Notes after my visit to the hotel group's purchasing office.

They are about to tender for a delivery robot: a wheeled machine that takes room-service orders from the kitchen to the guest's door by itself, using the lifts. Night shifts are short of staff. With the call-off orders we should plan for 1,000 a year. Bids are scored on price and on upkeep by the hotels' own technicians, so this is a middle-priced product.

**The order.** 10 kg, in a box up to 250 wide, 220 high and 280 mm deep, at least 600 mm above the floor. The compartment stays shut on the way and opens by itself at the door within 4 s. Its movement may press a hand with at most 60 N. A spilt 0.33 l drink must not reach the electrics.

**The building.** Carpet, tiles and mopped floors; 10 mm sills, 30 mm gaps at the lifts, 1:12 ramps. At most 450 mm wide and 1,100 mm high, able to turn on the spot within a 600 mm circle, and no more than 55 kg empty. Lifts are called by radio; orders come over Wi-Fi or 4G.

**Duty.** 1.2 m/s in corridors, and seven hours on a charge at an average of 60 W. It charges on the group's 24 V docks: two sprung contacts, 10 mm wide, 115 mm (minus) and 145 mm (plus) above the floor, which may meet it 30 mm off centre. Its own contacts must stand a 100 N push.

**Safety.** It must notice people and stairs. A stop control must halt it within 0.5 m on a dry, level floor, even if the software hangs. Without power it must stay put on a ramp. Guests will lean on its top and front edge with 200 N; it must not tip.

**Upkeep.** With a dead robot, staff must still get the order out with hand tools. The battery must be changed without lifting or tipping the machine.

We have sheet-metal, machining, welding and electronics shops, and regular suppliers of castings, mouldings, extrusions, formed plastics, printed parts, rubber, springs, gears and motion components.

The designer's answer:

**What the corridor and the lift ask**

Empty, I allow 45 kg; with the order it is 55 kg, or 540 N. A 1:12 ramp pulls back with 540 × 0.083 = 45 N. The hard cases are the lift sill, the guest who leans on the front edge, and the 600 mm turning circle, which settles the plan before anything else does.

**Six wheels inside a 600 mm circle**

With driven wheels behind and castors in front, the robot turns about its rear axle. If that lies 130 mm behind the middle, a front corner sweeps √(130² + 296²) + 60 = 383 mm, a circle of 766. So the driven wheels go in the middle, with a castor near each corner. The body is 390 × 440 mm with 65 mm corners, and the bumpers lead it by 6 mm front and back. The corner then sweeps √(130² + 166²) + 60 = 271 mm, a circle of 542.

Six rigid wheels would leave the driven pair hanging in a dip. Each therefore sits on a trailing arm, milled from 6061, with its pivot 100 mm ahead of the axle and 7° of swing, or 12 mm, each way. A 5.5 N/mm spring presses 142 mm behind the pivot and, with the wheel's own weight, puts about 180 N on each tyre. Some 80 N stay on the castors at 45 kg. A hydraulic damper stands beside each arm.

The wheels are bought 24 V hub servos with 140 mm tyres: no gearbox, no chain, and a brake inside that a spring closes. The ramp needs 45 N × 0.07 m / 2 = 1.6 N m a wheel. Climbing a 10 mm edge from rest needs 180 N × 36 mm = 6.5 N m. They are rated for 8.5. From rest the edge also asks for a friction of 36 / 60 = 0.6, so a wet sill needs a run-up. The front castors, 63 mm across and carrying about 90 N between them with the order on board, need a 96 N push over that edge; on a mopped floor with friction 0.3 the tyres can give 0.3 × 360 = 108 N. That is close, and the robot should arrive with some speed.

The castors hang under raised wings of two bent S355 bridges, 4.76 mm thick. If one castor takes 500 N, the wing's root sees 500 × 63 / 385 mm³ = 82 MPa. The bridges are screwed to a 6.35 mm steel chassis, with the battery between the wheels, low and near the axle.

**A door that stays inside the outline**

A side-hinged door would sweep nearly 390 mm toward the guest who stands there. A lid would take the screen's place and make the guest reach down into a deep box. I let the front face slide down instead, by 280 mm over a recessed panel, until its edge is level with the bay's floor at 670 mm.

The door runs on two size 12 ball rails, 352 mm apart. Driven from one side, carriages only 45 mm long would have to keep it square across that width, and it would rack. So one worm gearmotor with two shaft ends drives a toothed belt on each side. Its 0.65 N m on 20-tooth pulleys, 9.55 mm in radius, gives 68 N against a door of 13 N. At 100 rpm and 60 mm a turn it opens in 2.8 s. The worm holds the door without power, so it needs no brake. The controller limits the current so that the door closes with 45 N and opens with at most 47 N, and a light beam across the top of the mouth reverses it sooner when it closes. Each shaft has two 608 bearings 44 mm apart, so the couplings carry torque only.

A bent steel strip on each side goes through a 5 mm slot and round the corner to the door, which carries no wires. When shut, a tongue on its upper edge hooks behind the cap. A lean of 200 N loads each carriage with about 12 N m.

The bay is a closed ABS tub whose rim presses on a foam gasket behind a lip, 5 mm high at the sides and top and 23 mm at the bottom. That keeps some two litres in, on the level. The order stands on a moulded rack of five ribs, glued into the tub. They end 3 mm below the lip's edge, which so keeps the box from sliding out.

**Frame, skin and the scanner's slot**

The laser scanner needs a low, wide view, so I split the body between 240 and 267 mm and close the slot only behind it, with a neck. Four 14 mm aluminium pillars carry the upper body across. The front two stand in view and hide about 5° each. A depth camera looks out of the same slot at the floor ahead; an ultrasonic sensor, drop sensors and switch strips behind the EPDM bumpers back it up.

Above stand four 20 mm aluminium extrusions between sheet decks. A welded frame would need machining wherever a rail sits; the extrusion's slots take rails, switches and the rear shell at any height. Brackets and decks are laser-cut and bent, which needs no tooling at 1,000 a year.

The skin could be vacuum-formed with cheap tools, but every boss would then be glued on. At this volume I choose injection-moulded, painted ABS, mostly 3 mm thick with 0.6° of draft and bosses for brass inserts. One side-panel mould serves both sides.

**Power and wiring**

The pack holds 24 V × 20 Ah = 480 Wh. Nickel-plated copper bars, 80 mm long, meet the dock's contacts. One contact of the stop button directly feeds both the drive relay's coil and the wheel brakes, so a hung processor cannot keep the robot moving; a second contact tells the controller.

Wheel cables leave through the hollow axles with a loop for the swing. The base's looms rise through 40 mm grommets inside the neck, to a tray under the bay that carries computer, power board and control board. One loom climbs a rear post to the screen and radios under the cap; the camera plugs into the screen's board.

**Building it and opening it again**

Chassis, bridges, arms, castors and battery tray come first, then the scanner deck. The collar goes over the pillars, and the upper frame of deck and posts, built aside, is screwed onto them; rails, door drive, electronics and top frame follow. Then come front panel, door, cap and side panels, the liner with its rack from behind, the skirt from below, the battery, both base shells and last the rear shell.

For a battery change, the rear base shell comes off with four screws and the charging bracket with two; the pack slides back, is lifted 10 mm and comes out through a hatch while the robot stands on its wheels. With a dead robot, four screws free the rear shell and two the liner, which comes out backward with the order in it. If only the drives are off, a key switch lowers the door.

**Against the tender**

- Box: met; the mouth is 306 mm wide with 230 mm under the beam's heads, and the tub is 330 mm deep. Bay floor at 670 mm, 600 asked: met.
- 10 kg: carried by a 3 mm aluminium shelf; to be tested.
- Opening in 2.8 s of 4: met. At most 47 N on a hand, of 60: by calculation, to be tested. The key switch works past the controller, and there the door would press with 68 + 13 = 81 N at the motor's rated torque, and with more as it stalls. So that line has a current limiter of its own on the control board, which needs no software. It is set to 0.35 A, like the controller's for opening, and leaves 34 + 13 = 47 N.
- Spill: met at rest. Nose-down on a ramp a 5 mm lip would hold only about 45 ml, and full braking, 114 N on 540 N, heaps the drink more steeply still, at 0.21 on the level and downhill alike. The mouth's lower lip is therefore 23 mm high, which holds ½ × 23 × 109 × 310 mm³ = 0.39 l under braking and leaves 230 mm under the beam. The box would take that room, so the rack's ribs, 20 mm high, hold it above the drink; rack and box still take 0.03 l, and 0.36 l is left for the 0.33. With little but the drink on board, 114 N on 445 N heaps it at 0.26, and ½ × 23 × 90 × 310 mm³ less that 0.03 l leaves 0.29 l: missed. Lip and rack must rise by at least 2 mm, and the nod be reckoned in. On a ramp at rest, at 0.083, there is more. The drink also surges, and what tops the lip runs down the front panel: to be tested, with a box in the tub and a full stop.
- Width 392 at the joint of the base shells, where their draft adds up, height 995, circle 542 mm, against 450, 1,100 and 600: met.
- Mass: 45 kg estimated, perhaps 48; to be weighed.
- Speed 1.2 m/s: met; it takes 164 rpm, and the servos' 150 W at 8.5 N m give 168. Seven hours: met by a new pack, 480 Wh / 60 W = 8 h. Once aged below 420 Wh it misses and must be replaced; its life until then has to be worked out.
- Carpet: its drag has to be worked out. Sills: to be tested. Gaps: missed. A castor sinks 4 mm into a 30 mm gap if crossed square; turned along it, the 22 mm wheel drops in. The castors must have treads wider than 30 mm; their room to swivel, and the way to their screws past the wider forks, have to be worked out. An empty robot can rock on its driven wheels at a sill, so it slows down, and it reverses only at a crawl.
- Ramp: met; the brakes hold 2 × 4 / 0.07 = 114 N against 45.
- Stop: 55 × 1.2² / (2 × 114) = 0.35 m plus the brakes' closing time, which may be 0.12 s at most; to be tested, since the robot nods and unloads its tyres. The grip left to them must be worked out. Down a ramp it would need 0.57 m, so the controller holds it to 0.9 m/s there: 55 × 0.9² / (2 × (114 − 45)) = 0.32 m, plus the same closing time.
- Lean: 200 N acts 88 mm ahead of the front castors' contact, 17.6 N m against 58 from the weight. It nods about 1° and stands, if the push is straight down; a level part of (58 − 17.6) / 0.95 = 43 N toward the front would tip it. The push's direction must be asked of the buyer, and ballast worked out to suit. The worm then holds 2 N m, three times its rated torque: missed. Lest the door drop under the guest, the gearmotor must be one rated to hold more than that at rest; it may be bigger, and the door's current limits and opening time must be worked out again for it.
- Dock: met in height and width; the bars reach 40 mm each way, and 35 are needed. They lie 5 mm behind the bumper's nose, so the contacts' reach is to be tested. The 100 N push, people and stairs, radio: to be tested. The drop sensors see an edge only 195 − 132 = 63 mm before the front castors reach it, so at speed stairs rest on the depth camera; a safe speed has to be worked out.
- Order recovery and battery change: met.
- Price: not costed; it must be before the bid.

Two weak spots remain. The stop button sits 177 mm above the floor, so an adult has to stoop. It must move to the cap, in reach of anyone standing; room beneath it and for its wires up the rear post has to be found. And the shut door is held near its lower edge and by its tongue; a firm pull may open an upper corner by some 16 mm, an estimate still to be tested; if it holds, the tongue must reach nearer the corners.

I have yet to draw the wider castors, the stronger gearmotor, the raised stop button and the higher lip and rack into the model that follows. All four hold up its release.

design.py (build123d, millimetres) builds the pieces and their assembly, and ends with product, the parts list, where each made piece names the folder of its shop programs. Its other words: bodies: what moves as one, the first standing still; joins: how the copies of a body hold; joints: a tree, each at 0 in the pose drawn; stops: copies that meet at the end of a range; loops: pins that close a linkage; couples: gears, screws, belts and cables; rolls: how it runs on the floor; springs: their two ends; order: each copy with the way it comes from, and how far; show: about six seconds of the product at work; along: threaded on before the wire is fixed; carries: the load of its use; yearly: how many are made in a year; spec: the ratings, loads, sizes and flows of such a product; drives: what moves each axis; tools: tool points with their payload; harnesses: wires and cables with their ends, holds and runs, cut to length. Part 1 of 4:

FILE: design.py
"""Hotel delivery robot: two sprung hub wheels, four castors, and one bay behind a door that slides down."""
import math
from functools import cache

from build123d import *


# ---- Skin. The shells share the robot's origin; an inset is measured inward from the outline in plan.
# Left and right are as a guest sees them, who faces the door.
WIDTH, DEPTH, CORNER = 390, 440, 65
SIDE, BACK = WIDTH / 2, DEPTH / 2
CX, CY = SIDE - CORNER, BACK - CORNER  # centres of the corners
WALL, SEAM, DRAFT = 3, 0.6, 0.6
LEAN = math.tan(math.radians(DRAFT))
BUMPER_Z, SKIRT_Z, BASE_Z, BASE_TOP = 26, 47, 85, 240
NECK_Z, COLLAR_Z, COLLAR_TOP = 243, 267, 295
DOOR_Z, DOOR_TOP, CAP_Z, RIM_Z = 585, 949.5, 903, 970
SKIRT_TUCK, SKIRT_WALL, CARRIER_INSET, WHEEL_ARCH = 5, 2.5, 11.5, 76
BUMPER_PROUD, BUMPER_NOSE_Z, BUMPER_HEEL = 6, 41, 8  # its nose leads the shells at front and back, and lies within them at the sides
LAP, LAP_WALL, LAP_GAP = 4.5, 1.3, 24  # half laps between the skirt and the base's halves
HATCH_W = 116  # the battery's way through the skirt
BASE_EDGE, BASE_RIM = 6, 45
NECK_NOSE, NECK_END = (35, -70), 140  # the wedge behind the scanner that closes the gap
LIGHT_Z, LIGHT_H, LIGHT_X, LIGHT_SLANT, LIGHT_END_Y = 194, 22, (74, 191.5), 15, -168
STOP_Z, DISH_D, DISH_FLOOR_D, DISH_DEEP = 177, 56, 38, 19
STOP_HEAD_D, STOP_RISE = 27, 18
SONAR_Z, SONAR_D, SONAR_PITCH = 224, 14, 26
VEE_Z, VEE_HALF, VEE_DEEP = (118, 233), (27, 105), 1.2
RECESS, LEDGE_H, LEDGE_SEAM_Z, COLLAR_EDGE = 15, 11, 310, 2
SLOT_X, SLOT_W, SLOT_Z = 186, 5, (348, 714)
DOOR_ROUND, DOOR_LIP, DOOR_TRAVEL = 45, 12, 280
TONGUE_W, TONGUE_RISE, TONGUE_INSET, TONGUE_LEAD = 240, 6, WALL + 1, (1.4, 3)  # the door's tongue behind the cap
PLINTH_HALF, PLINTH_FOOT, PLINTH_TILT, PLINTH_KNEE, PLINTH_CROWN = 124, 172, 4.3, 80, 700
RIM_TILT = 1.3  # the rim rises a little toward the back
SCREEN_WINDOW, PICTURE, CAMERA_Y, CAMERA_D = (224, 126), (217, 120), -160, 15
BAY_W, BAY_Z, BAY_H, BAY_Y, BAY_ROUND = 316, 670, 270, (-180, 150), 15  # its floor is level with the open door's edge
BAY_LIP, MOUTH_WALL, LINER_PLAY = 5, 2.4, 0.4
BAY_SILL, SILL_T = 23, 2.7  # the mouth's lower lip keeps a spilt drink in the bay while the robot brakes
RACK_X, RACK_Y, RACK_H, RACK_TIES, RACK_TIE = (-120, -60, 0, 60, 120), (-175, 142), 20, (-140, 0, 120), (12, 2)  # its ribs end 3 below the lip's edge
VENT_PITCH, VENT_W = 7, 3.5
FOAM_T, FOAM_GAP = 5, 3.5  # soft foam, squeezed 30 %
MOUTH_Y, LAMP_WINDOW = BAY_Y[0] - FOAM_GAP, (36, 1)
BAY_GASKET, BAY_GASKET_WINDOW = [(BAY_W + 2 * grow, BAY_H + 2 * grow, BAY_ROUND + grow) for grow in (MOUTH_WALL, 1 - BAY_LIP)]
DOOR_SEAL, SEAL_LEDGE, SEAL_Z, SEAL_PRESS = (TONGUE_W, 8, 1), (TONGUE_W + 4, 5, 2.2), DOOR_TOP + 1, 0.4
STRIP_Z, STRIP_T, STRIP_LEAD_D, STRIP_LEAD_X = (35, 45), 2, 7, 58  # the bumpers' switch strips


def four(x, y):
    return [(a * x, b * y) for b in (-1, 1) for a in (-1, 1)]


def pair(x, *rest):
    return [(-x, *rest), (x, *rest)]


def about(centres, points):
    return [(c[0] + u, c[1] + v) for c in centres for u, v in points]


def level(points, z):
    return [(x, y, z) for x, y in points]


def upright(points, y):
    return [(x, y, z) for x, z in points]


UP, DOWN, LEFT, RIGHT, FORE, AFT = (0, 0, 1), (0, 0, -1), (-1, 0, 0), (1, 0, 0), (0, -1, 0), (0, 1, 0)

# ---- Stock and standard holes
PLATE, SHEET, HEAVY, THICK = 3.04, 1.9, 4.76, 6.35
BEND_R = {PLATE: 4, SHEET: 2, HEAVY: 5}
CLEAR = {3: 3.4, 4: 4.5, 5: 5.5, 6: 6.6}
PITCH = {3: 0.5, 4: 0.7, 5: 0.8, 6: 1, 8: 1.25}
BOSS_D, INSERT_D, INSERT_L, WELL_D = 10.5, 5.6, 5, 11  # M4 heat-set inserts, 6.3 over the knurl
STUD_D, STUD_HEAD, STUD_THREAD, STUD_PLAY = 6, (12, 1.5), 4.5, 0.2  # shoulder screws that slide into open slots
SHELL_SCREW_HOLE = 5.2  # M4, with room for the scatter of a large moulding
STANDOFF_HOLE, CLINCH_HOLE, SINK_D = 4.2, {3: 4.2, 4: 5.4, 5: 6.4}, {3: 6.8, 4: 9}
BUTTON_HOLE, GROMMET_HOLE, TRAY_GROMMET_HOLE = 16.2, 40, 30  # 16 mm panel buttons
LOCK_FLATS, ONE_POLE, TWO_POLES = 14.8, pair(4, 0), four(3, 3.5)  # the key switch's flats, and the switches' tags
DOWEL_D, DOWEL_L, DOWEL_TIGHT, DOWEL_SLIP = 3, 8, 2.98, 3.07  # ISO 2338 pins in reamed holes

# ---- Running gear
TRACK, TYRE_D, TYRE_W, RIM_D = 330, 140, 40, 112
AXLE_Z, AXLE_D, AXLE_FLATS, AXLE_BORE = TYRE_D / 2, 15, 12, 7.5
ARM_X, ARM_W, ARM_L, ARM_SWING = 121, 30, 100, 7
AXLE_END = ARM_X - ARM_W / 2 - 2 - TRACK / 2  # from the middle of the tyre
ARM_BOSS, ARM_TOP, ARM_UNDER, ARM_TAIL_UNDER, ARM_END = 11, 16, -5.8, 2, 158
PIN_D, PIN_PLAY, BUSH_D, BUSH_L, BUSH_FLANGE = 10, 0.04, 12, 10, 1
CLEVIS_GAP, CLEVIS_L = ARM_W + 2 * BUSH_FLANGE + 0.7, 36
CLEVIS_HALF = CLEVIS_GAP / 2 + PLATE
PIN_HEAD, PIN_GRIP, PIN_GROOVE, PIN_L = (14, 3), 2 * CLEVIS_HALF + 0.5, (8, 1.05), 42.5
AXLE_CAP, AXLE_CAP_HOLES = (34, 50), four(8, 16)
ROD_Y, ROD_D, ROD_SLOT, ROD_THREAD_L = 42, 12, (18, 14), 16
AXLE_SEAT, ROD_SLOT_Y = AXLE_D + 0.1, ARM_L + ROD_Y + 1
SPRING_D, SPRING_WIRE, SPRING_COILS, SPRING_FREE, SPRING_L = 25, 2.8, 10.5, 86, 66
SPRING_Z, BUMP_D, DROOP_WASHER_D = AXLE_Z + ARM_TOP, 18, 24
SWING_TAN, SWING_COS = math.tan(math.radians(ARM_SWING)), math.cos(math.radians(ARM_SWING))
BUMP_Z = AXLE_Z + ARM_TOP / SWING_COS + (ARM_L + ROD_Y + BUMP_D / 2) * SWING_TAN
DROOP_Z = AXLE_Z + ARM_TAIL_UNDER / SWING_COS - (ARM_L + ROD_Y + DROOP_WASHER_D / 2) * SWING_TAN
SPACER_Z, SPACER_TUBE = SPRING_Z + SPRING_L + 2.5, (16, 1.5)
DAMPER_D, DAMPER_L, DAMPER_ROD, DAMPER_EYE, DAMPER_STROKE = 15, 100, 6, (16, 9.6), 20
DAMPER_PIN, DAMPER_TAP = (62, 3), 13  # along the arm and above its pivot
DAMPER_PIN_D, DAMPER_PIN_L, DAMPER_PIN_HEAD, DAMPER_THREAD, DAMPER_THREAD_L = 8, 12, (13, 5.5), 6, 11  # ISO 7379
DAMPERS = pair(ARM_X - ARM_W / 2 - DAMPER_PIN_L / 2, DAMPER_PIN[0] - ARM_L)
DAMPER_Z = AXLE_Z + DAMPER_PIN[1]
CASTORS, CASTOR_D, CASTOR_W, CASTOR_H, CASTOR_TRAIL, CASTOR_PLATE = four(125, 152), 63, 22, 90, 20, 2.5
CASTOR_HOLES = four(23, 23)

# ---- Base frame
CHASSIS_Z, SCAN_DECK_Z, DECK_Z, SHELF_Z, TOP_Z = 30, 230, 276, BAY_Z - WALL - PLATE, 944
FLOOR_Z, WING_TOP, DECK_TOP, TOP_FACE = CHASSIS_Z + THICK, CASTOR_H + HEAVY, DECK_Z + PLATE, TOP_Z + PLATE
CHASSIS_INSET, SCAN_DECK_INSET, CASTOR_ROOM = 16, 22, 110
BRIDGE_Y, BRIDGE_LEG, BRIDGE_SPAN, BRIDGE_BEND, WING_ROUND = (82, 184), 62, 190, 7, (8, 30)  # the wings' ends back the base's side walls
BRIDGE_SCREWS = four(35, 108) + four(35, 158)
CLEVIS_HOLES, CLEVIS_DOWELS = [(0, -10), (0, 10)], [(8, -13.5), (-8, 13.5)]  # the dowels aim the wheel within 0.13 degrees
BASE_POST = (160, 150)
GUARD_Z, GUARD_DROP, GUARD_REACH = 176, 14, 21  # rails over the wheels, behind the base's side walls
PILLARS, PILLAR_D, PILLAR_L, TAP_DEPTH = pair(138, -45) + pair(120, 145), 14, DECK_Z - SCAN_DECK_Z - PLATE, 14
CABLE_WAYS = pair(70, 110)
SKIRT_SCREWS = four(42, 196) + four(171, 95)
BATTERY, BATTERY_Y, STRAP_W, KEEPER_H, KEEPER_PAD_Z = (104, 172, 144), 11, 60, 44, 32
BATTERY_BACK, BATTERY_SOCKET, PAD_GAP = BATTERY_Y + BATTERY[1] / 2, (20, 110), 4.5  # the pads are squeezed 10 %
STRAP_SCREWS, BATTERY_Z, PAD, PAD_X = four(67, 20), FLOOR_Z + HEAVY, (20, 56, 3), 38
BATTERY_PLAY, BATTERY_LIP, STRAP_TOE = 0.8, 30, 76
SCANNER_Y, SCANNER, SCANNER_HEAD = -110, (60, 60, 56), (52, 34)
SCANNER_Z, SCANNER_HOLES, SCANNER_FEET = SCAN_DECK_Z - SCANNER[2] - 1, four(21, 21), four(46, 16)
DROP_SENSORS, DROP_SCREWS = four(77, 195), four(66, 195)
RECEIVER, RECEIVER_Y, RECEIVER_HOLES = (44, 34, 12), BACK - WALL - 0.5, pair(14, -39)  # RECEIVER_Y: the dock receiver's face
DRAG_CHAIN, BEAD_D, BEAD_PITCH = (-88, -45), 3.2, 4
CHARGE_Z, CHARGE_BAR, CHARGE_BAR_T, CHARGE_STUD_X = (115, 145), (80, 14), HEAVY, 25
CHARGE_BLOCK, CHARGE_BLOCK_Z, CHARGE_Y = (84, 84, 10.8), 114, BACK - 4  # CHARGE_Y: the block's outer face
CONTACT_SLEEVE_L, SPRING_WASHER = 11, (7, 3.2, 0.5)  # the sleeves stand 0.2 proud of the faced block
CHARGE_MOUNT, CHARGE_FEET, CHARGE_BRACKET, CONTACT_SLEEVE_D, CONTACT_HOLE = pair(18, 84), pair(18, 172), (64, 62), 4.5, 4.6
LIGHT_BOARD, LIGHT_BOARD_AT, LIGHT_HOLES = (96, 38), (126, -186, 186), pair(25, -13)
LIGHT_SCREWS = upright(about(pair(LIGHT_BOARD_AT[0], LIGHT_BOARD_AT[2]), LIGHT_HOLES), LIGHT_BOARD_AT[1])
SONAR_Y, LIGHT_SPACER, BASE_SPACER = -207.5, 20, 40
SONAR_SCREWS = pair(28, SONAR_Y, SONAR_Z)

# ---- Upper frame
POST, POST_X, POST_Y, POST_BORE = 20, 176, (-90, 130), 4.2
POST_SLOT = [(3.1, 10), (3.1, 8.2), (5.5, 8.2), (5.5, 6.6), (2.8, 3.9)]  # half of a 6 mm T-slot
POST_LIP = POST / 2 - POST_SLOT[1][1]
POSTS = [p for y in POST_Y for p in pair(POST_X, y)]
GUSSET, GUSSET_HOLE, GUSSET_T = 28, 18, 4.5
GUSSET_FEET = pair(POST_X, POST_Y[0] + POST / 2 + GUSSET_HOLE) + pair(POST_X, POST_Y[1] - POST / 2 - GUSSET_HOLE)
FLANGE_Y, FLANGE_W, FRAME_FRONT, PANEL_TOP = -196, 180, -186, 966
SERVICE_Y, SERVICE_Z, SERVICE_W, SHELF_SCREW_Z = 214, 615, 240, 648
FAN, FAN_X, FAN_HOLES, SPEAKER_X, SPEAKER_HOLES, BUTTON_X, INLET_Z = 60, -75, four(25, 25), -12, four(21, 21), (46, 74, 102), 360
CAP_SCREWS = pair(POST_X, -125) + pair(POST_X, 152)
COLLAR_SCREWS = pair(110, -170) + pair(170, 40)
PANEL_SCREW_Z, DRIVER_HOLE = (322, 646, 961), 13
PANEL_SCREWS = [p for z in PANEL_SCREW_Z for p in pair(55, FLANGE_Y, z)]
SIDE_MID = (COLLAR_TOP + CAP_Z) / 2
SIDE_SCREW_Z, SIDE_RIBS = [SIDE_MID + k * 240 for k in (-1, 0, 1)], (-295, -180, -60, 60, 180, 295)
PANEL_PLAY = 1  # the middle screws set a panel's height; a side panel's other fixings and ends, and the front panel's foot, have this much room up and down
FORK_STUD, FORK_L, FORK_H, FORK_PILOT = 18, 28, 20, 3.2  # behind the front posts; the tip of each fork's screw enters a pilot hole
FORK_Y, FORK_Z = POST_Y[0] + POST / 2, [SIDE_MID + k * 220 for k in (-1, 0, 1)]
SIDE_FIXINGS = [(POST_Y[1], SIDE_SCREW_Z), (FORK_Y + FORK_STUD, FORK_Z)]
REAR_SCREWS = [p for z in (340, 880) for p in pair(POST_X, POST_Y[1] + POST / 2, z)]
BASE_FRONT_Z = (150, 214)
BASE_FRONT_SCREWS = [p for z in BASE_FRONT_Z for p in pair(BASE_POST[0], -BASE_POST[1] - POST / 2, z)]
BASE_REAR_SCREWS = [p for z in (120, 195) for p in pair(BASE_POST[0], BASE_POST[1] + POST / 2, z)]
TRAY_Y, TRAY_W, TRAY_FLANGE, TRAY_GROMMET = 12, 300, 24, (105, 470)  # TRAY_Y: its rear face
TRAY_SCREWS, HAND_HOLE = [(x, TRAY_Y - 15) for x in (-120, 0, 120)], (120, 64)
BOARD, BOARD_T, BOARD_HOLES, BOARDS, BOARD_Y = (130, 100), 1.6, four(60, 45), pair(75, 380), TRAY_Y - SHEET + 10
COMPUTER, COMPUTER_AT, COMPUTER_HOLES = (150, 120, 45), (-40, 570), four(81, 45)
COMPUTER_SOCKETS = upright(about([COMPUTER_AT], [(-50, -60), (10, -60), (55, -60), (75, -30), (-15, -60)]), TRAY_Y + 20)  # supply, scanner, serial, gateway, depth camera
LINER_Y, LINER_SCREWS, LINER_EAR = BAY_Y[0], pair(95, 168), (24, 178)
EAR_TOP, LAMP_Y = BAY_Z - 0.6, -112
LINER_HOLES = [*[((x, y, BAY_Z - WALL), UP, CLEAR[4]) for x, y in LINER_SCREWS], ((0, LAMP_Y, BAY_Z + BAY_H + WALL), DOWN, 24)]
LINER_GATE, GATE_MARK = (0, BAY_Y[1] + WALL, BAY_Z + BAY_H / 2), (6, 1.8)  # the blind dimple where the sprue is drilled off
LINER_GUIDE, LINER_GUIDE_Y = (7, 2, 0.5), LINER_Y + 8
BEAM_X, BEAM_Y, BEAM_Z = 136, -210, 927  # the beam runs between door and front panel, 19 under the seal
BEAM_SOCKET_Z, BEAM_SCREW_Z, BEAM_PAD = 953, 961.5, (13, 22, 4.4)
PANEL_Y = RECESS - BACK
DEPTH_EYE, DEPTH_TILT, DEPTH_SOCKET, DEPTH_SCREWS = (0, -202, 262), 18, (0, -172), pair(20, -172)  # its underside is 7 above the scanner's plane
SCREEN, SCREEN_HOLES = (236, 142, 6), four(70, 45)
GASKET, GASKET_WINDOW = (*SCREEN[:2], 3), (SCREEN_WINDOW[0] + 1, SCREEN_WINDOW[1] + 2, 2)
SCREEN_BRACKET, SCREEN_TOE, SCREEN_FEET = (160, 120), 81, four(65, 75)
SCREEN_BOARD_HOLES, CAMERA_HOLES, LAMP_HOLES = four(55, 35), [(-13, -13), (13, 13)], pair(22, 0)
GATEWAY_AT, GATEWAY_HOLES, LOOM_Y = (10, 122), [(0, -33), (0, 33)], 108
GATEWAY, PORT_Y, TIE_MOUNT_H = (80, 56, 22), (-18, 0, 18), 5
AERIAL, AERIAL_X, AERIAL_Z = (60, 14, 1), (-98, 0, 98), 962  # on the rear wall of the cap, 53 from the top frame
TOP_STANDOFFS = SCREEN_BOARD_HOLES + about([(0, CAMERA_Y)], CAMERA_HOLES)

# ---- Door drive
RAIL_Y, RAIL_L, RAIL_PITCH, RAIL_H, CARRIAGE_L, CARRIAGE_H = POST_Y[0] - POST / 2, 400, 25, 8, 45.4, 13  # size 12 ball rail
CARRIAGE_Z, CARRIAGE_HOLES, RAIL_SEAT = 670, four(10, 10), 3.5  # RAIL_SEAT: the floor of the rail's counterbores
RAIL_HOLE_Z = [330 + k * RAIL_PITCH for k in range(16)]
RAIL_SCREW_Z, DOOR_STOP_Z = [RAIL_HOLE_Z[k] for k in (0, 3, 6, 9, 12)], (RAIL_HOLE_Z[1], RAIL_HOLE_Z[15])
DOOR_STOP_D, DOOR_STOP_T = DOOR_STOP_Z[1] - DOOR_STOP_Z[0] - DOOR_TRAVEL - CARRIAGE_L, 3
STOP_SLEEVE, DOOR_STOP_HOLE = (5, 3.2, 7), 4.6  # the rubber is stretched over the sleeve
BELT_PLATE_Y = RAIL_Y - CARRIAGE_H
BLOCK_Y = BELT_PLATE_Y - SHEET
BLOCK, BLOCK_BASE, BLOCK_RIB, BLOCK_GAP = (28, 60, 23), 5.2, (-5, SLOT_X - SHEET / 2 - POST_X), 7.5
BLADE_H, BLADE_END, BLADE_REACH, BLADE_SCREW_Y, BLADE_HOLES = 80, -124.5, 70, -131.5, (-22, 0, 22)
DOOR_BOSS_Y, DOOR_HOLES = -211, [(116, -30), (116, 30), (82, 0)]
DOOR_SCREWS = [p for x, z in DOOR_HOLES for p in pair(x, DOOR_BOSS_Y, CARRIAGE_Z + z)]
BELT_X, BELT_PITCH, BELT_W, BELT_TEETH, BELT_BACK, BELT_LAND = 135, 3, 9, 240, 0.8, 0.38  # HTD 3M
PULLEY_TEETH, PULLEY_FACE, PULLEY_FLANGE, PULLEY_HUB = 20, 10.3, (23, 1.2), (16, 7.5)
PULLEY_R = PULLEY_TEETH * BELT_PITCH / (2 * math.pi)
PULLEY_SCREW = PULLEY_FACE / 2 + PULLEY_FLANGE[1] + PULLEY_HUB[1] / 2
BELT_SPAN = (BELT_TEETH - PULLEY_TEETH) * BELT_PITCH / 2
SHAFT_Y, SHAFT_Z, SHAFT_D, SHAFT_X, SHAFT_L = BLOCK_Y - BELT_BACK - PULLEY_R, 310, 8, 33, 110
SHAFT_FLAT, SHAFT_FLATS = 3, ((0, 14), (86, 110))
IDLER_Z, IDLER_X, IDLER_FLANGE, IDLER_HOLES = SHAFT_Z + BELT_SPAN, (BELT_X - 7, BELT_X + 7), 16, (10.5, 8)
IDLER_FEET = about(pair(BELT_X, SHAFT_Y), four(IDLER_X[1] - BELT_X + IDLER_HOLES[0], IDLER_HOLES[1]))
CLAMP_Z, CLAMP_T = SHAFT_Z + 101.5 * BELT_PITCH, 5  # over a tooth of the belt
COUPLING_X, COUPLING_D, COUPLING_L, COUPLING_HUB, SPIDER = 21, 20, 24, 8, (13, 9, 4)  # SPIDER: its ring, bore and legs
BEARING_X, BEARING_D, BEARING_W = (107, 70), 22, 7  # two 608 bearings on each shaft, their shoulders back to back
BEARING_SEAT = BEARING_D - 0.02  # N7
PEDESTAL_T, PEDESTAL_R, PEDESTAL_FOOT, PEDESTAL_HOLE, PEDESTAL_BORE = 12, 16, (32, 7), 25, 18
GEARBOX, MOTOR_REACH, MOTOR_HOLES = (58, 40, 33), 104, about([(-11, 0)], four(20, 14))
MOTOR_FEET = [(32, SHAFT_Y - 16), (32, SHAFT_Y + 16)]
LIMIT_X, LIMIT_Y, LIMIT_L, LIMIT_Z = 154, BELT_PLATE_Y + 1.2, 30, (CLAMP_Z - DOOR_TRAVEL - 1, CLAMP_Z + 1)
SHAFT_GROUND, PEDESTAL_MID = SHAFT_D - 0.02, BEARING_W - PEDESTAL_T / 2
PEDESTAL_FEET = about(pair(BEARING_X[0] + PEDESTAL_MID, SHAFT_Y) + pair(BEARING_X[1] - PEDESTAL_MID, SHAFT_Y), [(0, -PEDESTAL_HOLE), (0, PEDESTAL_HOLE)])


# ---- Features that many pieces share
STANDING = (Align.CENTER, Align.CENTER, Align.MIN)


def facing(point, way, across=None):
    """The place at point whose z runs along way."""
    return Plane(point, x_dir=across or (AFT if abs(way[0]) > 0.9 else RIGHT), z_dir=way).location


def block(xs, ys, zs, mode=Mode.ADD):
    """A box between two values on each axis."""
    with Locations((sum(xs) / 2, sum(ys) / 2, sum(zs) / 2)):
        Box(*(abs(b - a) for a, b in (xs, ys, zs)), mode=mode)


def studs(points, way, d, length, mode=Mode.ADD):
    with Locations(*[facing(p, way) for p in points]):
        Cylinder(d / 2, length, align=STANDING, mode=mode)


def holes(points, way, d, depth):
    studs(points, way, d, depth, Mode.SUBTRACT)


def cones(points, way, d0, d1, length, mode=Mode.ADD):
    with Locations(*[facing(p, way) for p in points]):
        Cone(d0 / 2, d1 / 2, length, align=STANDING, mode=mode)


def figure(points, plane=Plane.XY):
    """A face through corners (u, v) or (u, v, radius) on a plane."""
    with BuildSketch() as sketch:
        corners = [p[:2] for p in points]
        turning = sum(a[0] * b[1] - a[1] * b[0] for a, b in zip(corners, corners[1:] + corners[:1]))
        Polygon(*(corners if turning > 0 else corners[::-1]), align=None)
        for u, v, radius in (p for p in points if len(p) == 3):
            fillet(sketch.vertices().sort_by_distance((u, v, 0))[0], radius)
    return plane * sketch.sketch.face()


def both_sides(half):
    """The corners of a symmetric figure from those of its right half."""
    return [*half, *[(-p[0], *p[1:]) for p in half[::-1]]]


def rounded(w, h, r, place):
    with BuildSketch() as sketch:
        RectangleRounded(w, h, r)
    return place * sketch.sketch.face()


def plan(inset, z):
    """The robot's outline in plan."""
    return rounded(WIDTH - 2 * inset, DEPTH - 2 * inset, CORNER - inset, Pos(0, 0, z))


def across(y):
    """The upright plane at y, with x and z as its axes."""
    return Plane.XZ.offset(-y)


def ruled(*faces):
    return Solid.make_loft([f.outer_wire() for f in faces], ruled=True)


def wrap(section):
    """A section of (inset, z) carried across the front and round both front corners."""
    face = figure(section, Plane((CX, -BACK, 0), x_dir=AFT, z_dir=RIGHT))
    with BuildPart() as band:
        revolve(face, Axis((CX, -CY, 0), UP), 90)
        mirror(about=Plane.YZ)
        extrude(face, amount=2 * CX, dir=LEFT)
    return band.part


def bosses(points, way, length, within=None, d=BOSS_D, bore=INSERT_D, depth=INSERT_L + 1):
    """Drafted, cored screw bosses from their end faces along way, trimmed to the solid within."""
    with BuildPart() as pins:
        cones(points, way, d, d + 2 * LEAN * length, length)
        cones(points, way, bore - 0.05, bore - 2 * LEAN * length, length, Mode.SUBTRACT)
        if within:
            add(within, mode=Mode.INTERSECT)
    add(pins.part)
    holes(points, way, bore, depth)


def well_bores(points):
    with BuildPart() as bores:
        cones([(x, y + WALL, z) for x, y, z in points], AFT, WELL_D, WELL_D + 2, 80)
    return bores.part


def wells(points, within):
    """Screw wells that reach from a rear shell forward to the posts."""
    with BuildPart() as tubes:
        cones(points, AFT, WELL_D + 4.4, WELL_D + 6.4, 80)
        add(within, mode=Mode.INTERSECT)
    add(tubes.part)
    add(well_bores(points), mode=Mode.SUBTRACT)
    holes(points, AFT, CLEAR[5], WALL)


def strip(path, t, plane, width, radius=None):
    """Bent sheet: path is one of its faces in plane, the metal lies to the left of it, and width is centred on the plane."""
    r = radius or BEND_R[t]
    ways = [(Vector(b) - Vector(a)).normalized() for a, b in zip(path, path[1:])]
    near, far = [], []
    for p, a, b in zip(path, ways[:1] + ways, ways + ways[-1:]):
        q = Vector(p) + Vector(-a.Y - b.Y, a.X + b.X) * (t / (1 + a.dot(b)))
        turn = a.cross(b).Z
        near.append((*p, r + t * (turn > 0)) if abs(turn) > 1e-6 else p)
        far.append((q.X, q.Y, r + t * (turn < 0)) if abs(turn) > 1e-6 else (q.X, q.Y))
    extrude(figure(near + far[::-1], plane.offset(-width / 2)), amount=width, dir=plane.z_dir)


def pierce(points, d, t):
    """Holes through a level sheet whose underside is z = 0."""
    holes([(p[0], p[1], 0) for p in points], UP, d, t)


def turned(profile):
    """A solid of revolution about z from (radius, z) corners."""
    revolve(figure(profile, Plane.XZ), Axis.Z)


def hexagon(flats, z, length, mode=Mode.ADD):
    r = flats / math.sqrt(3)
    extrude(figure([(r * math.cos(k * math.pi / 3), r * math.sin(k * math.pi / 3)) for k in range(6)], Plane.XY.offset(z)), amount=length, mode=mode)


# ---- Shells
def plinth_z(y):
    """Height of the cap's middle: a slope that carries the screen, and a crown behind it."""
    return RIM_Z + 0.5 + (y + BACK) * math.tan(math.radians(PLINTH_TILT)) - max(y - PLINTH_KNEE, 0) ** 2 / (2 * PLINTH_CROWN)


def cap_section(y, drop):
    top, rim, reach, low = plinth_z(y) - drop, RIM_Z + (y + BACK) * math.tan(math.radians(RIM_TILT)) - drop, SIDE + 5, CAP_Z - 60
    edge = PLINTH_HALF - drop / 3
    flank = [(edge - 40, top), (edge - 6, top), (edge + 2, top), (edge + 8, top), (edge + 22, rim), (PLINTH_FOOT, rim), (reach - 12, rim), (reach, rim)]
    poles = [(-x, z) for x, z in flank[::-1]] + flank
    spans = len(poles) - 3
    with BuildSketch(across(y)) as section:
        with BuildLine():
            Polyline(poles[0], (-reach, low), (reach, low), poles[-1])
            BSpline(poles, [0] * 3 + list(range(spans + 1)) + [spans] * 3, 3)
        make_face()
    return section.sketch.face()


@cache
def cap_body(inset=0, low=CAP_Z):
    stations = [(BACK + 2) * (k / 6 - 1) for k in range(13)]
    with BuildPart() as body:
        extrude(plan(inset + (low - CAP_Z) * LEAN, low), amount=140, taper=DRAFT)
        loft([cap_section(y, inset) for y in stations], mode=Mode.INTERSECT)
        if not inset:
            walls = [f for f in body.faces() if abs(f.normal_at().Z) < 0.05]
            fillet([e for f in walls for e in f.edges() if e.bounding_box().min.Z > RIM_Z - 1], WALL)
    return body.part


def door_outline(gap):
    """The door seen from the side, grown by gap."""
    rear, top = gap - CY - 1, DOOR_TOP + gap
    side = figure([(-BACK - 5, COLLAR_TOP), (rear, COLLAR_TOP), (rear, top, DOOR_ROUND + gap), (-BACK - 5, top)], Plane.YZ.offset(-WIDTH))
    return Solid.extrude(side, (2 * WIDTH, 0, 0))


def make_cap():
    with BuildPart() as cap:
        add(cap_body())
        add(cap_body(WALL, CAP_Z - 1), mode=Mode.SUBTRACT)
        add([door_outline(1), door_outline(SEAM).rotate(Axis.Z, 180)], mode=Mode.SUBTRACT)
        extrude(rounded(*SCREEN_WINDOW, 2, Pos(0, 0, RIM_Z)), amount=40, taper=1, mode=Mode.SUBTRACT)
        holes([(0, CAMERA_Y, CAP_Z)], UP, CAMERA_D, 80)
        bosses([(x, y, TOP_Z + PLATE) for x, y in CAP_SCREWS], UP, 60, cap_body(WALL / 2))
    return cap.part


TONGUE_FACE = [(WALL, DOOR_TOP), (TONGUE_INSET, DOOR_TOP + 0.1), (TONGUE_INSET, DOOR_TOP + TONGUE_RISE - TONGUE_LEAD[1]), (TONGUE_INSET + TONGUE_LEAD[0], DOOR_TOP + TONGUE_RISE)]
TONGUE_BACK = [(TONGUE_INSET + WALL, DOOR_TOP + TONGUE_RISE), (TONGUE_INSET + WALL, DOOR_TOP - 1), (WALL, DOOR_TOP - 4.5)]


def tongue(section):
    """A section of (inset, z) within the drafted outline of the door's tongue."""
    with BuildPart() as bar:
        extrude(rounded(TONGUE_W, 4 * TONGUE_RISE, WALL, across(-BACK).location * Pos(0, DOOR_TOP - TONGUE_RISE)), amount=-RECESS, taper=5)
        extrude(figure(section, Plane((0, -BACK, 0), x_dir=AFT, z_dir=RIGHT)), amount=CX, both=True, mode=Mode.INTERSECT)
    return bar.part


def make_door():
    with BuildPart() as door:
        add(wrap([(0, DOOR_Z), (0, DOOR_TOP + 1), (WALL, DOOR_TOP + 1), (WALL, DOOR_Z + 3.4), (DOOR_LIP, DOOR_Z + 2.9), (DOOR_LIP, DOOR_Z + 0.7)]))
        add(door_outline(0), mode=Mode.INTERSECT)
        add(tongue(TONGUE_FACE + TONGUE_BACK))  # hooks behind the cap's front wall when the door is shut; its sloped underside turns goods aside
        bosses(DOOR_SCREWS, FORE, BACK + DOOR_BOSS_Y - 2)
    return door.part


def bay_shape(*rows):
    """The bay's outline through rows of (y, how much it is grown there)."""
    middle = Pos(0, BAY_Z + BAY_H / 2)
    return ruled(*[rounded(BAY_W + 2 * grow, BAY_H + 2 * grow, BAY_ROUND + grow, across(y).location * middle) for y, grow in rows])


def bay_mouth():
    """The drafted opening of the bay in the front panel, with the lip that carries the gasket."""
    return bay_shape((MOUTH_Y, -BAY_LIP), (MOUTH_Y - MOUTH_WALL, 0.2 - BAY_LIP), (MOUTH_Y - WALL, 0), (-BACK, 0.7))


def ledge_seams():
    """The seam across the foot of each return."""
    with BuildPart() as seams:
        block((SIDE - RECESS, SIDE), (-CY, SEAM - CY), (LEDGE_SEAM_Z, LEDGE_SEAM_Z + 1))
        mirror(about=Plane.YZ)
    return seams.part


def panel_body(inset):
    with BuildPart() as body:
        extrude(plan(RECESS + inset, COLLAR_TOP), amount=PANEL_TOP - COLLAR_TOP)
    return body.part


PANEL_FACE = [(0, COLLAR_TOP + SEAM), (0, COLLAR_TOP + 3, 2), (RECESS, COLLAR_TOP + LEDGE_H, 6), (RECESS, PANEL_TOP)]
PANEL_BACK = [(RECESS + WALL, PANEL_TOP - 0.3), (RECESS + WALL, COLLAR_TOP + LEDGE_H - 1.8, 9), (2.5, COLLAR_TOP + SEAM + 0.3)]


def liner_guides():
    """Ribs behind the mouth that lead the liner's rim in: beside its floor, and over its upper corners."""
    x, out = BAY_W / 2 - BAY_ROUND, Pos(BAY_ROUND + 1 + LINER_GUIDE[0] / 2, 0)
    with BuildPart() as ribs:
        for z, turn in ((BAY_Z + 2 * BAY_ROUND, 0), (BAY_Z + BAY_H - BAY_ROUND, 45)):
            extrude(rounded(*LINER_GUIDE, across(LINER_GUIDE_Y).location * Pos(x, z) * Rot(0, 0, turn) * out), amount=30, taper=-DRAFT)
        mirror(about=Plane.YZ)
        add(panel_body(1), mode=Mode.INTERSECT)
        add(bay_shape((MOUTH_Y, WALL + LINER_PLAY - 0.1), (LINER_Y + 3, WALL + LINER_PLAY), (LINER_GUIDE_Y, WALL + 3)), mode=Mode.SUBTRACT)
    return ribs.part


def make_front_panel():
    lip = SIDE - WALL - 0.3
    with BuildPart() as panel:
        # beside the recess: a return with the slot for the door's bracket, and a lip under the side panel
        extrude(figure([PANEL_FACE[0], (0, CAP_Z - SEAM), (RECESS + WALL, CAP_Z - SEAM), *PANEL_BACK[1:]], Plane((SIDE, -CY, 0), x_dir=LEFT, z_dir=AFT)), amount=WALL, dir=AFT)
        extrude(rounded(2.4, 580, 0.5, across(WALL - CY).location * Pos(lip - 1.2, SIDE_MID)), amount=-8, taper=1)
        extrude(rounded(SLOT_W, SLOT_Z[1] - SLOT_Z[0], 2.4, across(-CY).location * Pos(SLOT_X, sum(SLOT_Z) / 2)), amount=WALL, dir=AFT, mode=Mode.SUBTRACT)
        mirror(about=Plane.YZ)
        add(ledge_seams(), mode=Mode.SUBTRACT)
        add(wrap(PANEL_FACE + PANEL_BACK))
        w, reach, t = SEAL_LEDGE
        extrude(rounded(w, t, 0.5, across(PANEL_Y).location * Pos(0, SEAL_Z + t / 2)), amount=reach, taper=DRAFT)  # the felt seal is stuck under it and wipes the back of the door's tongue
        add(bay_shape((MOUTH_Y, MOUTH_WALL), (-BACK, MOUTH_WALL + 0.7)) & panel_body(1))
        add(liner_guides())
        add(bay_mouth(), mode=Mode.SUBTRACT)
        edge = BAY_W / 2 + 1  # the lower lip runs into the wall round the mouth
        extrude(figure(both_sides([(edge, BAY_Z + BAY_SILL), (edge, BAY_Z - 1, BAY_ROUND + 1)]), across(MOUTH_Y)), amount=SILL_T, taper=5)
        bosses(PANEL_SCREWS[:2], FORE, FLANGE_Y - PANEL_Y - 2)
        bosses(PANEL_SCREWS[2:], FORE, FLANGE_Y - PANEL_Y - 2, d=8.5, bore=CLEAR[4], depth=FLANGE_Y - PANEL_Y)  # screwed from the front, under door and cap
        with BuildSketch(across(FLANGE_Y)), Locations(*[(x, z) for x, _, z in PANEL_SCREWS[4:]]):  # the upper holes are oblong
            SlotCenterToCenter(PANEL_PLAY, CLEAR[4], rotation=90)
        extrude(amount=FLANGE_Y - PANEL_Y, mode=Mode.SUBTRACT)
        w, h, t = BEAM_PAD
        for x, z in pair(BEAM_X, PANEL_TOP - h / 2 - 0.6):  # seats of the light barrier
            extrude(rounded(w, h, 1, across(PANEL_Y).location * Pos(x, z)), amount=t, dir=AFT)
        holes(pair(BEAM_X, PANEL_Y, BEAM_SOCKET_Z), AFT, 9, RECESS)
        holes(pair(BEAM_X, PANEL_Y, BEAM_SCREW_Z), AFT, CLEAR[3], RECESS)
    return panel.part


def make_side_panel():
    """Lies with its outer face on z = 0; x runs back along the robot, y up from the panel's middle. Turned over, it fits the other side."""
    front, rear, reach = WALL - CY + SEAM, CY + 1 - SEAM, SIDE - POST_X - POST / 2
    with BuildPart() as panel:
        extrude(rounded(rear - front, CAP_Z - COLLAR_TOP - 2 * PANEL_PLAY, 0.5, Pos((front + rear) / 2, 0)), amount=WALL, taper=1)
        for y in SIDE_RIBS:
            extrude(rounded(150, 1.8, 0.5, Pos(10, y, WALL)), amount=4.5, taper=1)
        bosses([(y, z - SIDE_MID, reach) for y, heights in SIDE_FIXINGS for z in heights], DOWN, reach - 2)
    return panel.part


def make_rear_shell():
    low, top = COLLAR_TOP + SEAM, DOOR_TOP + 1
    with BuildPart() as shell:
        add((wrap([(0, low), (0, top), (WALL, top), (WALL, low + 0.3)]) & door_outline(0)).rotate(Axis.Z, 180))
        wells(REAR_SCREWS, Solid.extrude(plan(1, low), (0, 0, top - low)))
        with BuildSketch(across(BACK)):
            with Locations((FAN_X, SERVICE_Z), (SPEAKER_X, SERVICE_Z)), GridLocations(0, VENT_PITCH, 1, 8):
                SlotOverall(FAN - 4, VENT_W)
            with Locations((0, INLET_Z)), GridLocations(FAN + 10, VENT_PITCH, 3, 5):
                SlotOverall(FAN - 4, VENT_W)
            with Locations((BUTTON_X[1], SERVICE_Z)):
                RectangleRounded(90, 36, 10)
        extrude(amount=WALL, mode=Mode.SUBTRACT)
    return shell.part


def collar_body(inset=0, top=COLLAR_TOP):
    nose_x, nose_y = NECK_NOSE
    slope = (SIDE - nose_x) / (NECK_END - nose_y)
    flank = lambda y: nose_x + slope * (y - nose_y) - inset * math.hypot(1, slope)
    gap = figure(both_sides([(WIDTH, -DEPTH), (WIDTH, BACK), (flank(BACK), BACK), (flank(nose_y + inset), nose_y + inset, 25 - inset)]), Plane.XY.offset(NECK_Z - 1))
    with BuildPart() as body:
        extrude(plan(inset - (top - COLLAR_TOP) * LEAN, top), amount=NECK_Z + inset - top, taper=DRAFT)
        extrude(gap, amount=COLLAR_Z + inset - NECK_Z + 1, taper=2, mode=Mode.SUBTRACT)
        if not inset:
            walls = [f for f in body.faces() if f.bounding_box().max.Z > top - 1]
            fillet([e for f in walls for e in f.edges().filter_by(Plane.XY) if abs(e.center().Z - COLLAR_Z) < 0.1], COLLAR_EDGE)
    return body.part


def make_collar():
    with BuildPart() as collar:
        add(collar_body())
        add(collar_body(WALL, COLLAR_TOP + 1), mode=Mode.SUBTRACT)
        bosses([(x, y, DECK_Z) for x, y in COLLAR_SCREWS], DOWN, DECK_Z - COLLAR_Z - 2)
        holes([(x, y, NECK_Z) for x, y in PILLARS], UP, PILLAR_D + 1, 30)
        holes([(x, y, NECK_Z) for x, y in CABLE_WAYS], UP, GROMMET_HOLE + 6, WALL)
        extrude(rounded(62, 42, 2, Pos(0, DEPTH_EYE[1] + 18, COLLAR_Z)), amount=WALL, mode=Mode.SUBTRACT)  # for the depth camera
    return collar.part


@cache
def base_body(inset=0, low=BASE_Z, past=-SEAM / 2):
    """The front half of the base."""
    # its sides and top open toward the seam for draft
    half = [(SIDE - inset - CORNER * LEAN - 0.5, inset - BACK, CORNER - inset), (SIDE - inset + (CY + past) * LEAN - 0.5, past)]
    with BuildPart() as body:
        extrude(figure(both_sides(half), Plane.XY.offset(low)), amount=BASE_TOP + 10 - low)
        split(bisect_by=Plane((0, -BACK, BASE_TOP - inset), z_dir=(0, -LEAN, 1)), keep=Keep.BOTTOM)
        fillet([e for e in body.faces().sort_by(Axis.Z)[-1].edges() if e.center().Y < past - 1], BASE_EDGE - inset)
    return body.part


def base_half():
    with BuildPart() as half:
        add(base_body())
        add(base_body(WALL, BASE_Z - 1, 1), mode=Mode.SUBTRACT)
        opening = [(SIDE - BASE_RIM - 1, BASE_RIM - BACK, CORNER - BASE_RIM), (SIDE - BASE_RIM + 2, 1)]
        extrude(figure(both_sides(opening), Plane.XY.offset(BASE_TOP - 10)), amount=20, mode=Mode.SUBTRACT)
        with BuildPart(mode=Mode.PRIVATE) as rebate:  # for the skirt's tongue
            block((LAP_GAP / 2 - 0.5, WIDTH), (-DEPTH, 1), (BASE_Z - 1, BASE_Z + LAP))
            mirror(about=Plane.YZ)
            add(base_body(LAP_WALL, BASE_Z - 1, 1), mode=Mode.INTERSECT)
        add(rebate.part, mode=Mode.SUBTRACT)
    return half.part


def seam_lap(play):
    """The inner half of each side wall, which the base's front carries on into its rear."""
    inner, t = SIDE - WALL + CY * LEAN - 0.45, WALL - LAP_WALL - 0.3
    low, top = BASE_Z + LAP + 1, BASE_TOP - BASE_EDGE
    with BuildPart() as lap:
        extrude(rounded(t + 2 * play, top - low + 12 * play, 0.3, across(-SEAM / 2).location * Pos(inner + t / 2, (low + top) / 2)), amount=-LAP - 2 * play, taper=DRAFT)
        mirror(about=Plane.YZ)
    return lap.part


def light_outline(y, grow, reach):
    low, top = LIGHT_Z - LIGHT_H / 2 - grow, LIGHT_Z + LIGHT_H / 2 + grow
    return figure([(LIGHT_X[0] - 1.9 * grow, low, 2 + grow), (reach, low, 1), (reach, top, 1), (LIGHT_X[0] + LIGHT_SLANT - 0.5 * grow, top, 8 + grow)], across(y))


def light_window(play=0):
    """The right light's opening, which widens inward."""
    return ruled(light_outline(-BACK - 1, -play, LIGHT_X[1] - play - 0.7), light_outline(-CY, 0.7 - play, LIGHT_X[1] - play))


def base_dents():
    """The V-shaped field between the lights, which fades out downward, and the stop button's dish."""
    (low, top), (narrow, wide) = VEE_Z, VEE_HALF
    with BuildPart() as dents:
        side = [(-BACK - 1, low), (-BACK, low), (VEE_DEEP - BACK, STOP_Z - DISH_D / 2 - 2), (VEE_DEEP - BACK, LIGHT_Z + LIGHT_H / 2 + 2), (-BACK, top), (-BACK - 1, top)]
        extrude(figure(side, Plane.YZ), amount=CX, both=True)
        extrude(figure(both_sides([(narrow, low), (wide, top)]), across(-BACK)), amount=WALL, both=True, mode=Mode.INTERSECT)
        cones([(0, -BACK, STOP_Z)], AFT, DISH_D + 1.5, DISH_FLOOR_D, DISH_DEEP)
    return dents.part


def make_base_front():
    with BuildPart() as shell:
        add([base_half(), seam_lap(0)])
        cones([(0, 2 - BACK, STOP_Z)], AFT, DISH_D + 5, DISH_FLOOR_D + 3, DISH_DEEP + WALL - 2)
        add(base_dents(), mode=Mode.SUBTRACT)
        holes([(0, -BACK, STOP_Z)], AFT, BUTTON_HOLE, DISH_DEEP + WALL)
        holes([(s * SONAR_PITCH / 2, -BACK, SONAR_Z) for s in (-1, 1)], AFT, SONAR_D + 0.4, WALL)
        add([light_window(), light_window().mirror(Plane.YZ)], mode=Mode.SUBTRACT)
        bosses([(x, y - BASE_SPACER, z) for x, y, z in BASE_FRONT_SCREWS], FORE, 20, base_body(2))
        bosses([(x, y - LIGHT_SPACER, z) for x, y, z in LIGHT_SCREWS] + SONAR_SCREWS, FORE, 20, base_body(2), d=8, bore=4, depth=5)
    return shell.part


def make_base_rear():
    with BuildPart() as shell:
        add(base_half().rotate(Axis.Z, 180))
        add(seam_lap(0.25), mode=Mode.SUBTRACT)
        inside = [(y - SKIRT_WALL, z) for y, z in HATCH_FACE[:1:-1]] + [(y - WALL, z) for y, z in HATCH_FACE[1::-1]]
        extrude(figure(HATCH_FACE + inside, Plane.YZ), amount=HATCH_W / 2 - SEAM, both=True)  # the apron shuts the skirt's hatch
        wells(BASE_REAR_SCREWS, base_body(1).rotate(Axis.Z, 180))
        with BuildSketch(across(BACK)):  # windows for the charging bars and the dock receiver
            with Locations(*[(0, z) for z in CHARGE_Z]):
                RectangleRounded(CHARGE_BAR[0] + 2, CHARGE_BAR[1] + 2, 4)
            with Locations((0, SCAN_DECK_Z - RECEIVER[2] / 2)):
                SlotOverall(RECEIVER[0] - 3, RECEIVER[2] - 2)
        extrude(amount=WALL, mode=Mode.SUBTRACT)
    return shell.part


def make_right_diffuser():
    with BuildPart() as lens:
        add((base_body() - base_body(WALL, BASE_Z - 1, 1)) & light_window(0.15))
        split(bisect_by=across(LIGHT_END_Y))
        add((base_body(WALL) - base_body(WALL + 1.3, BASE_Z - 1, 1)) & Solid.extrude(light_outline(-BACK, 3, CX + 45), (0, CORNER, 0)))  # the flange that is glued
    return lens.part


def make_left_diffuser():
    with BuildPart() as lens:
        mirror(make_right_diffuser(), about=Plane.YZ)
    return lens.part


SKIRT_FACE = [(0, BASE_Z - SEAM), (1.2, 68), (SKIRT_TUCK, SKIRT_Z)]
CARRIER_FACE = [(CARRIER_INSET, SKIRT_Z), (CARRIER_INSET + 0.4, CHASSIS_Z - WALL)]
SKIRT_LEDGE, SKIRT_TOP = SKIRT_Z + SKIRT_WALL, BASE_Z + LAP - SEAM
HATCH_FACE = [(BACK, BASE_Z + LAP), (BACK, BASE_Z - 8), (BACK - SKIRT_FACE[1][0], SKIRT_FACE[1][1]), (BACK - SKIRT_TUCK + 0.6, SKIRT_LEDGE + SEAM)]


def skirt_body():
    with BuildPart() as body:
        loft([plan(*row) for row in SKIRT_FACE])
        loft([plan(*row) for row in CARRIER_FACE])
    return body.part


def moulded_skirt():
    (_, rim), (tuck, waist), _ = SKIRT_FACE
    with BuildPart() as skirt:
        add(skirt_body())
        add(ruled(plan(LAP_WALL + 0.8, rim), plan(LAP_WALL + 0.9, SKIRT_TOP)))  # the tongue behind the base's lower edge
        add(ruled(plan(WALL + 0.3, SKIRT_TOP), plan(tuck + SKIRT_WALL, waist), plan(SKIRT_TUCK + SKIRT_WALL, SKIRT_LEDGE)), mode=Mode.SUBTRACT)
        loft([plan(CARRIER_INSET + SKIRT_WALL, SKIRT_LEDGE), plan(CARRIER_INSET + SKIRT_WALL + 0.4, CHASSIS_Z - WALL)], mode=Mode.SUBTRACT)
        arch = 2 * (SIDE - SKIRT_TUCK - SKIRT_WALL) - 0.2
        extrude(rounded(arch, 2 * WHEEL_ARCH, 1, Pos(0, 0, BUMPER_Z)), amount=SKIRT_LEDGE + 0.5 - BUMPER_Z, taper=DRAFT, mode=Mode.SUBTRACT)
        hatch = both_sides([(HATCH_W / 2, SKIRT_LEDGE), (HATCH_W / 2 + 0.5, SKIRT_TOP)])
        extrude(figure(hatch, across(BACK)), amount=CARRIER_INSET, dir=FORE, mode=Mode.SUBTRACT)
        key = both_sides([(LAP_GAP / 2, rim), (LAP_GAP / 2 + 0.1, SKIRT_TOP)])  # centres the base's front
        extrude(figure(key, across(-BACK)), amount=CARRIER_INSET, dir=AFT, mode=Mode.SUBTRACT)
        for x, y in SKIRT_SCREWS:  # feet under the chassis
            extrude(rounded(22, 22, 2, Pos(x, y, CHASSIS_Z - WALL)), amount=WALL, taper=1)
        holes([(x, y, CHASSIS_Z) for x, y in SKIRT_SCREWS], DOWN, SHELL_SCREW_HOLE, WALL)
    return skirt.part


def make_skirt():
    with BuildPart() as skirt:
        add(moulded_skirt())
        for point, way in STRIP_LEADS:  # for the switch strips' leads
            holes([Vector(point) - Vector(way)], way, STRIP_LEAD_D, 2 * SKIRT_WALL)
    return skirt.part


def bumper_band(section):
    """A section carried round the front and back along both sides to the wheel arches."""
    with BuildPart() as band:
        extrude(figure(section, Plane((SIDE, -CY, 0), x_dir=LEFT, z_dir=AFT)), amount=CY - WHEEL_ARCH - 2, dir=AFT)
        mirror(about=Plane.YZ)
        add(wrap(section))
    return band.part


def carrier_inset(z):
    (a, top), (b, low) = CARRIER_FACE
    return a + (b - a) * (top - z) / (top - low)


STRIP_LEADS = [((s * STRIP_LEAD_X, s * (BACK - carrier_inset(sum(STRIP_Z) / 2)), sum(STRIP_Z) / 2), (0, -s, 0)) for s in (-1, 1)]
BUMPER_TOP, BUMPER_STEP = SKIRT_Z - 0.5, STRIP_Z[0] - 1


def bumper_room():
    """What lies inside a bumper: the skirt behind its foot, and the switch strip behind its nose."""
    foot = ruled(*[plan(carrier_inset(z), z) for z in (BUMPER_Z, BUMPER_STEP)])
    return foot + ruled(*[plan(carrier_inset(z) - STRIP_T - 0.1, z) for z in (BUMPER_STEP, BUMPER_TOP)])

def make_bumper():
    """Soft rubber, glued along its foot; its nose leans on the switch strip."""
    reach = SKIRT_TUCK + BUMPER_PROUD
    rows = [(BUMPER_HEEL, 0, BUMPER_Z), (SKIRT_TUCK + 0.2, reach, BUMPER_NOSE_Z), (SKIRT_TUCK, reach, BUMPER_TOP)]
    with BuildPart() as bumper:
        add(ruled(*[Pos(0, -ahead) * plan(inset, z) for inset, ahead, z in rows]))
        split(bisect_by=across(-WHEEL_ARCH - 2))
        add(bumper_room(), mode=Mode.SUBTRACT)
    return bumper.part


def make_switch_strip():
    low, top = STRIP_Z
    with BuildPart() as switch:
        add(bumper_band([(carrier_inset(low), low), (carrier_inset(top), top), (carrier_inset(top) - STRIP_T, top), (carrier_inset(low) - STRIP_T, low)]))
    return switch.part


def liner_body(wall, past=0):
    """The bay narrows toward its back; its floor is level."""
    def outline(y):
        less = 2 * (y - BAY_Y[0]) * LEAN
        return rounded(BAY_W + 2 * wall - less, BAY_H + 2 * wall - less, BAY_ROUND + wall, across(y).location * Pos(0, BAY_Z + (BAY_H - less) / 2))
    with BuildPart() as body:
        add(ruled(outline(LINER_Y - past), outline(BAY_Y[1] + wall)))
        fillet(body.faces().sort_by(Axis.Y)[-1].edges(), 6 + wall)
    return body.part


def moulded_liner():
    """A closed tub. Its rim presses on the gasket round the mouth; two ears behind it are screwed down."""
    width, end = LINER_EAR
    ear = [(BAY_Y[1] - 8, BAY_Z - WALL), (end, BAY_Z - WALL), (end, EAR_TOP - 0.2), (LINER_SCREWS[0][1] + 5, EAR_TOP), (LINER_SCREWS[0][1] - 5, EAR_TOP), (BAY_Y[1] - 8, BAY_Z - 0.1)]
    with BuildPart() as liner:
        add(liner_body(WALL) - liner_body(0, 1))
        for x, _ in LINER_SCREWS:
            taper = figure(both_sides([(width / 2 + 2, BAY_Y[1] - 9), (width / 2, end + 1)]), Plane((x, 0, BAY_Z)))
            add(Solid.extrude(figure(ear, Plane.YZ.offset(x - width)), (2 * width, 0, 0)) & Solid.extrude(taper, (0, 0, -2 * WALL)))
    return liner.part


def make_bay_liner():
    with BuildPart() as liner:
        add(moulded_liner())
        for point, way, d in LINER_HOLES:
            holes([point], way, d, 10)
        cones([LINER_GATE], FORE, GATE_MARK[0], 0, GATE_MARK[1], Mode.SUBTRACT)
    return liner.part


def make_bay_rack():
    """Stands on the liner's floor, z = 0, and holds the order above a spilt drink."""
    with BuildPart() as rack:
        for x in RACK_X:
            extrude(rounded(WALL, RACK_Y[1] - RACK_Y[0], 0.5, Pos(x, sum(RACK_Y) / 2)), amount=RACK_H, taper=DRAFT)
        for y in RACK_TIES:
            extrude(rounded(RACK_X[-1] - RACK_X[0], RACK_TIE[0], 0.5, Pos(0, y)), amount=RACK_TIE[1], taper=DRAFT)
    return rack.part


def make_bay_gasket():  # closed-cell foam
    with BuildPart() as gasket:
        with BuildSketch():
            RectangleRounded(*BAY_GASKET)
            RectangleRounded(*BAY_GASKET_WINDOW, mode=Mode.SUBTRACT)
        extrude(amount=FOAM_T)
    return gasket.part


def make_lamp_window():  # shuts the hole in the liner's roof
    with BuildPart() as window:
        studs([(0, 0, 0)], UP, *LAMP_WINDOW)
    return window.part


def make_camera_window():
    with BuildPart() as window:
        turned([(0, WALL - 1.5), (CAMERA_D / 2 - 1.8, WALL - 1.5), (CAMERA_D / 2 - 1.7, -1.5), (10, -1.5), (10, 0), (CAMERA_D / 2 - 0.3, 0), (CAMERA_D / 2 - 0.3, WALL), (0, WALL)])
    return window.part


# ---- Base frame and running gear
def make_chassis():
    wheel_x, arm_x = TRACK / 2 - TYRE_W / 2 - 5, ARM_X - ARM_W / 2 - 5
    with BuildPart() as chassis:
        with BuildSketch() as outline:
            add(plan(CHASSIS_INSET, 0))
            for x, y in CASTORS:  # room for each castor to swivel, open to the corner
                SlotCenterPoint((x + math.copysign(40, x), y + math.copysign(40, y)), (x, y), CASTOR_ROOM, mode=Mode.SUBTRACT)
            for s in (-1, 1):
                bay = [(SIDE, -74), (wheel_x, -74, 8), (wheel_x, -30, 4), (arm_x, -30, 8), (arm_x, 58, 8), (wheel_x, 58, 4), (wheel_x, 74, 8), (SIDE, 74)]
                add(figure([(s * p[0], *p[1:]) for p in bay]), mode=Mode.SUBTRACT)
            fillet([v for v in outline.vertices() if abs(v.X) > SIDE - CHASSIS_INSET - 0.1 or abs(v.Y) > BACK - CHASSIS_INSET - 0.1], 3)
        extrude(amount=THICK)
        pierce(STRAP_SCREWS, 5, THICK)
        pierce([*BRIDGE_SCREWS, *SKIRT_SCREWS, *CHARGE_FEET, DRAG_CHAIN], 4, THICK)
        pierce(DROP_SCREWS, 3, THICK)
        pierce(DROP_SENSORS, 9, THICK)
    return chassis.part


def make_castor_bridge():
    """Drawn as the rear one, over the chassis' origin: a channel with a raised wing over each castor."""
    rise = CASTOR_H - FLOOR_Z
    rear = lambda points: [p for p in points if p[1] > 0]
    with BuildPart() as bridge:
        strip([(-BRIDGE_SPAN, rise), (-BRIDGE_LEG, rise), (-BRIDGE_LEG, 0), (BRIDGE_LEG, 0), (BRIDGE_LEG, rise), (BRIDGE_SPAN, rise)], HEAVY, across(sum(BRIDGE_Y) / 2), BRIDGE_Y[1] - BRIDGE_Y[0], BRIDGE_BEND)
        for y, radius in zip(BRIDGE_Y, WING_ROUND):
            fillet([e for e in bridge.edges().filter_by(Axis.Z) if abs(e.center().X) > BRIDGE_SPAN - 1 and abs(e.center().Y - y) < 1], radius)
        with Locations(*level(rear(BRIDGE_SCREWS), HEAVY)):  # sunk, for the battery slides out over them
            CounterSinkHole(CLEAR[4] / 2, SINK_D[4] / 2, HEAVY, 90)
        pierce(CHARGE_FEET, CLEAR[4], HEAVY)
        holes(level(about(rear(CASTORS), CASTOR_HOLES), rise), UP, CLINCH_HOLE[5], HEAVY)
        holes(level(pair(*BASE_POST) + about(pair(ARM_X, ARM_L), CLEVIS_HOLES), rise), UP, CLEAR[5], HEAVY)
        holes(level(about(pair(ARM_X, ARM_L), CLEVIS_DOWELS), rise), UP, DOWEL_TIGHT, HEAVY)
    return bridge.part


def make_clevis():
    """About the pivot."""
    top = CASTOR_H - AXLE_Z
    with BuildPart() as clevis:
        strip([(CLEVIS_HALF, -12), (CLEVIS_HALF, top), (-CLEVIS_HALF, top), (-CLEVIS_HALF, -12)], PLATE, Plane.XZ, CLEVIS_L)
        extrude(figure(both_sides([(CLEVIS_L / 2, top + 1), (CLEVIS_L / 2, 3), (6, -11, 6)]), Plane.YZ), amount=ARM_W, both=True, mode=Mode.INTERSECT)
        holes([(-ARM_W, 0, 0)], RIGHT, PIN_D, 2 * ARM_W)
        holes(level(CLEVIS_HOLES, top), DOWN, CLINCH_HOLE[5], PLATE)
        holes(level(CLEVIS_DOWELS, top), DOWN, DOWEL_SLIP, PLATE)
    return clevis.part


ARM_SIDE = [(-ARM_BOSS, -ARM_BOSS, 10), (14, -ARM_BOSS, 8), (28, ARM_UNDER, 10), (ARM_L + 24, ARM_UNDER), (ARM_L + 28, ARM_TAIL_UNDER, 6),
            (ARM_END, ARM_TAIL_UNDER, 2), (ARM_END, ARM_TOP, 2), (60, ARM_TOP, 20), (28, ARM_BOSS, 20), (-ARM_BOSS, ARM_BOSS, 10)]
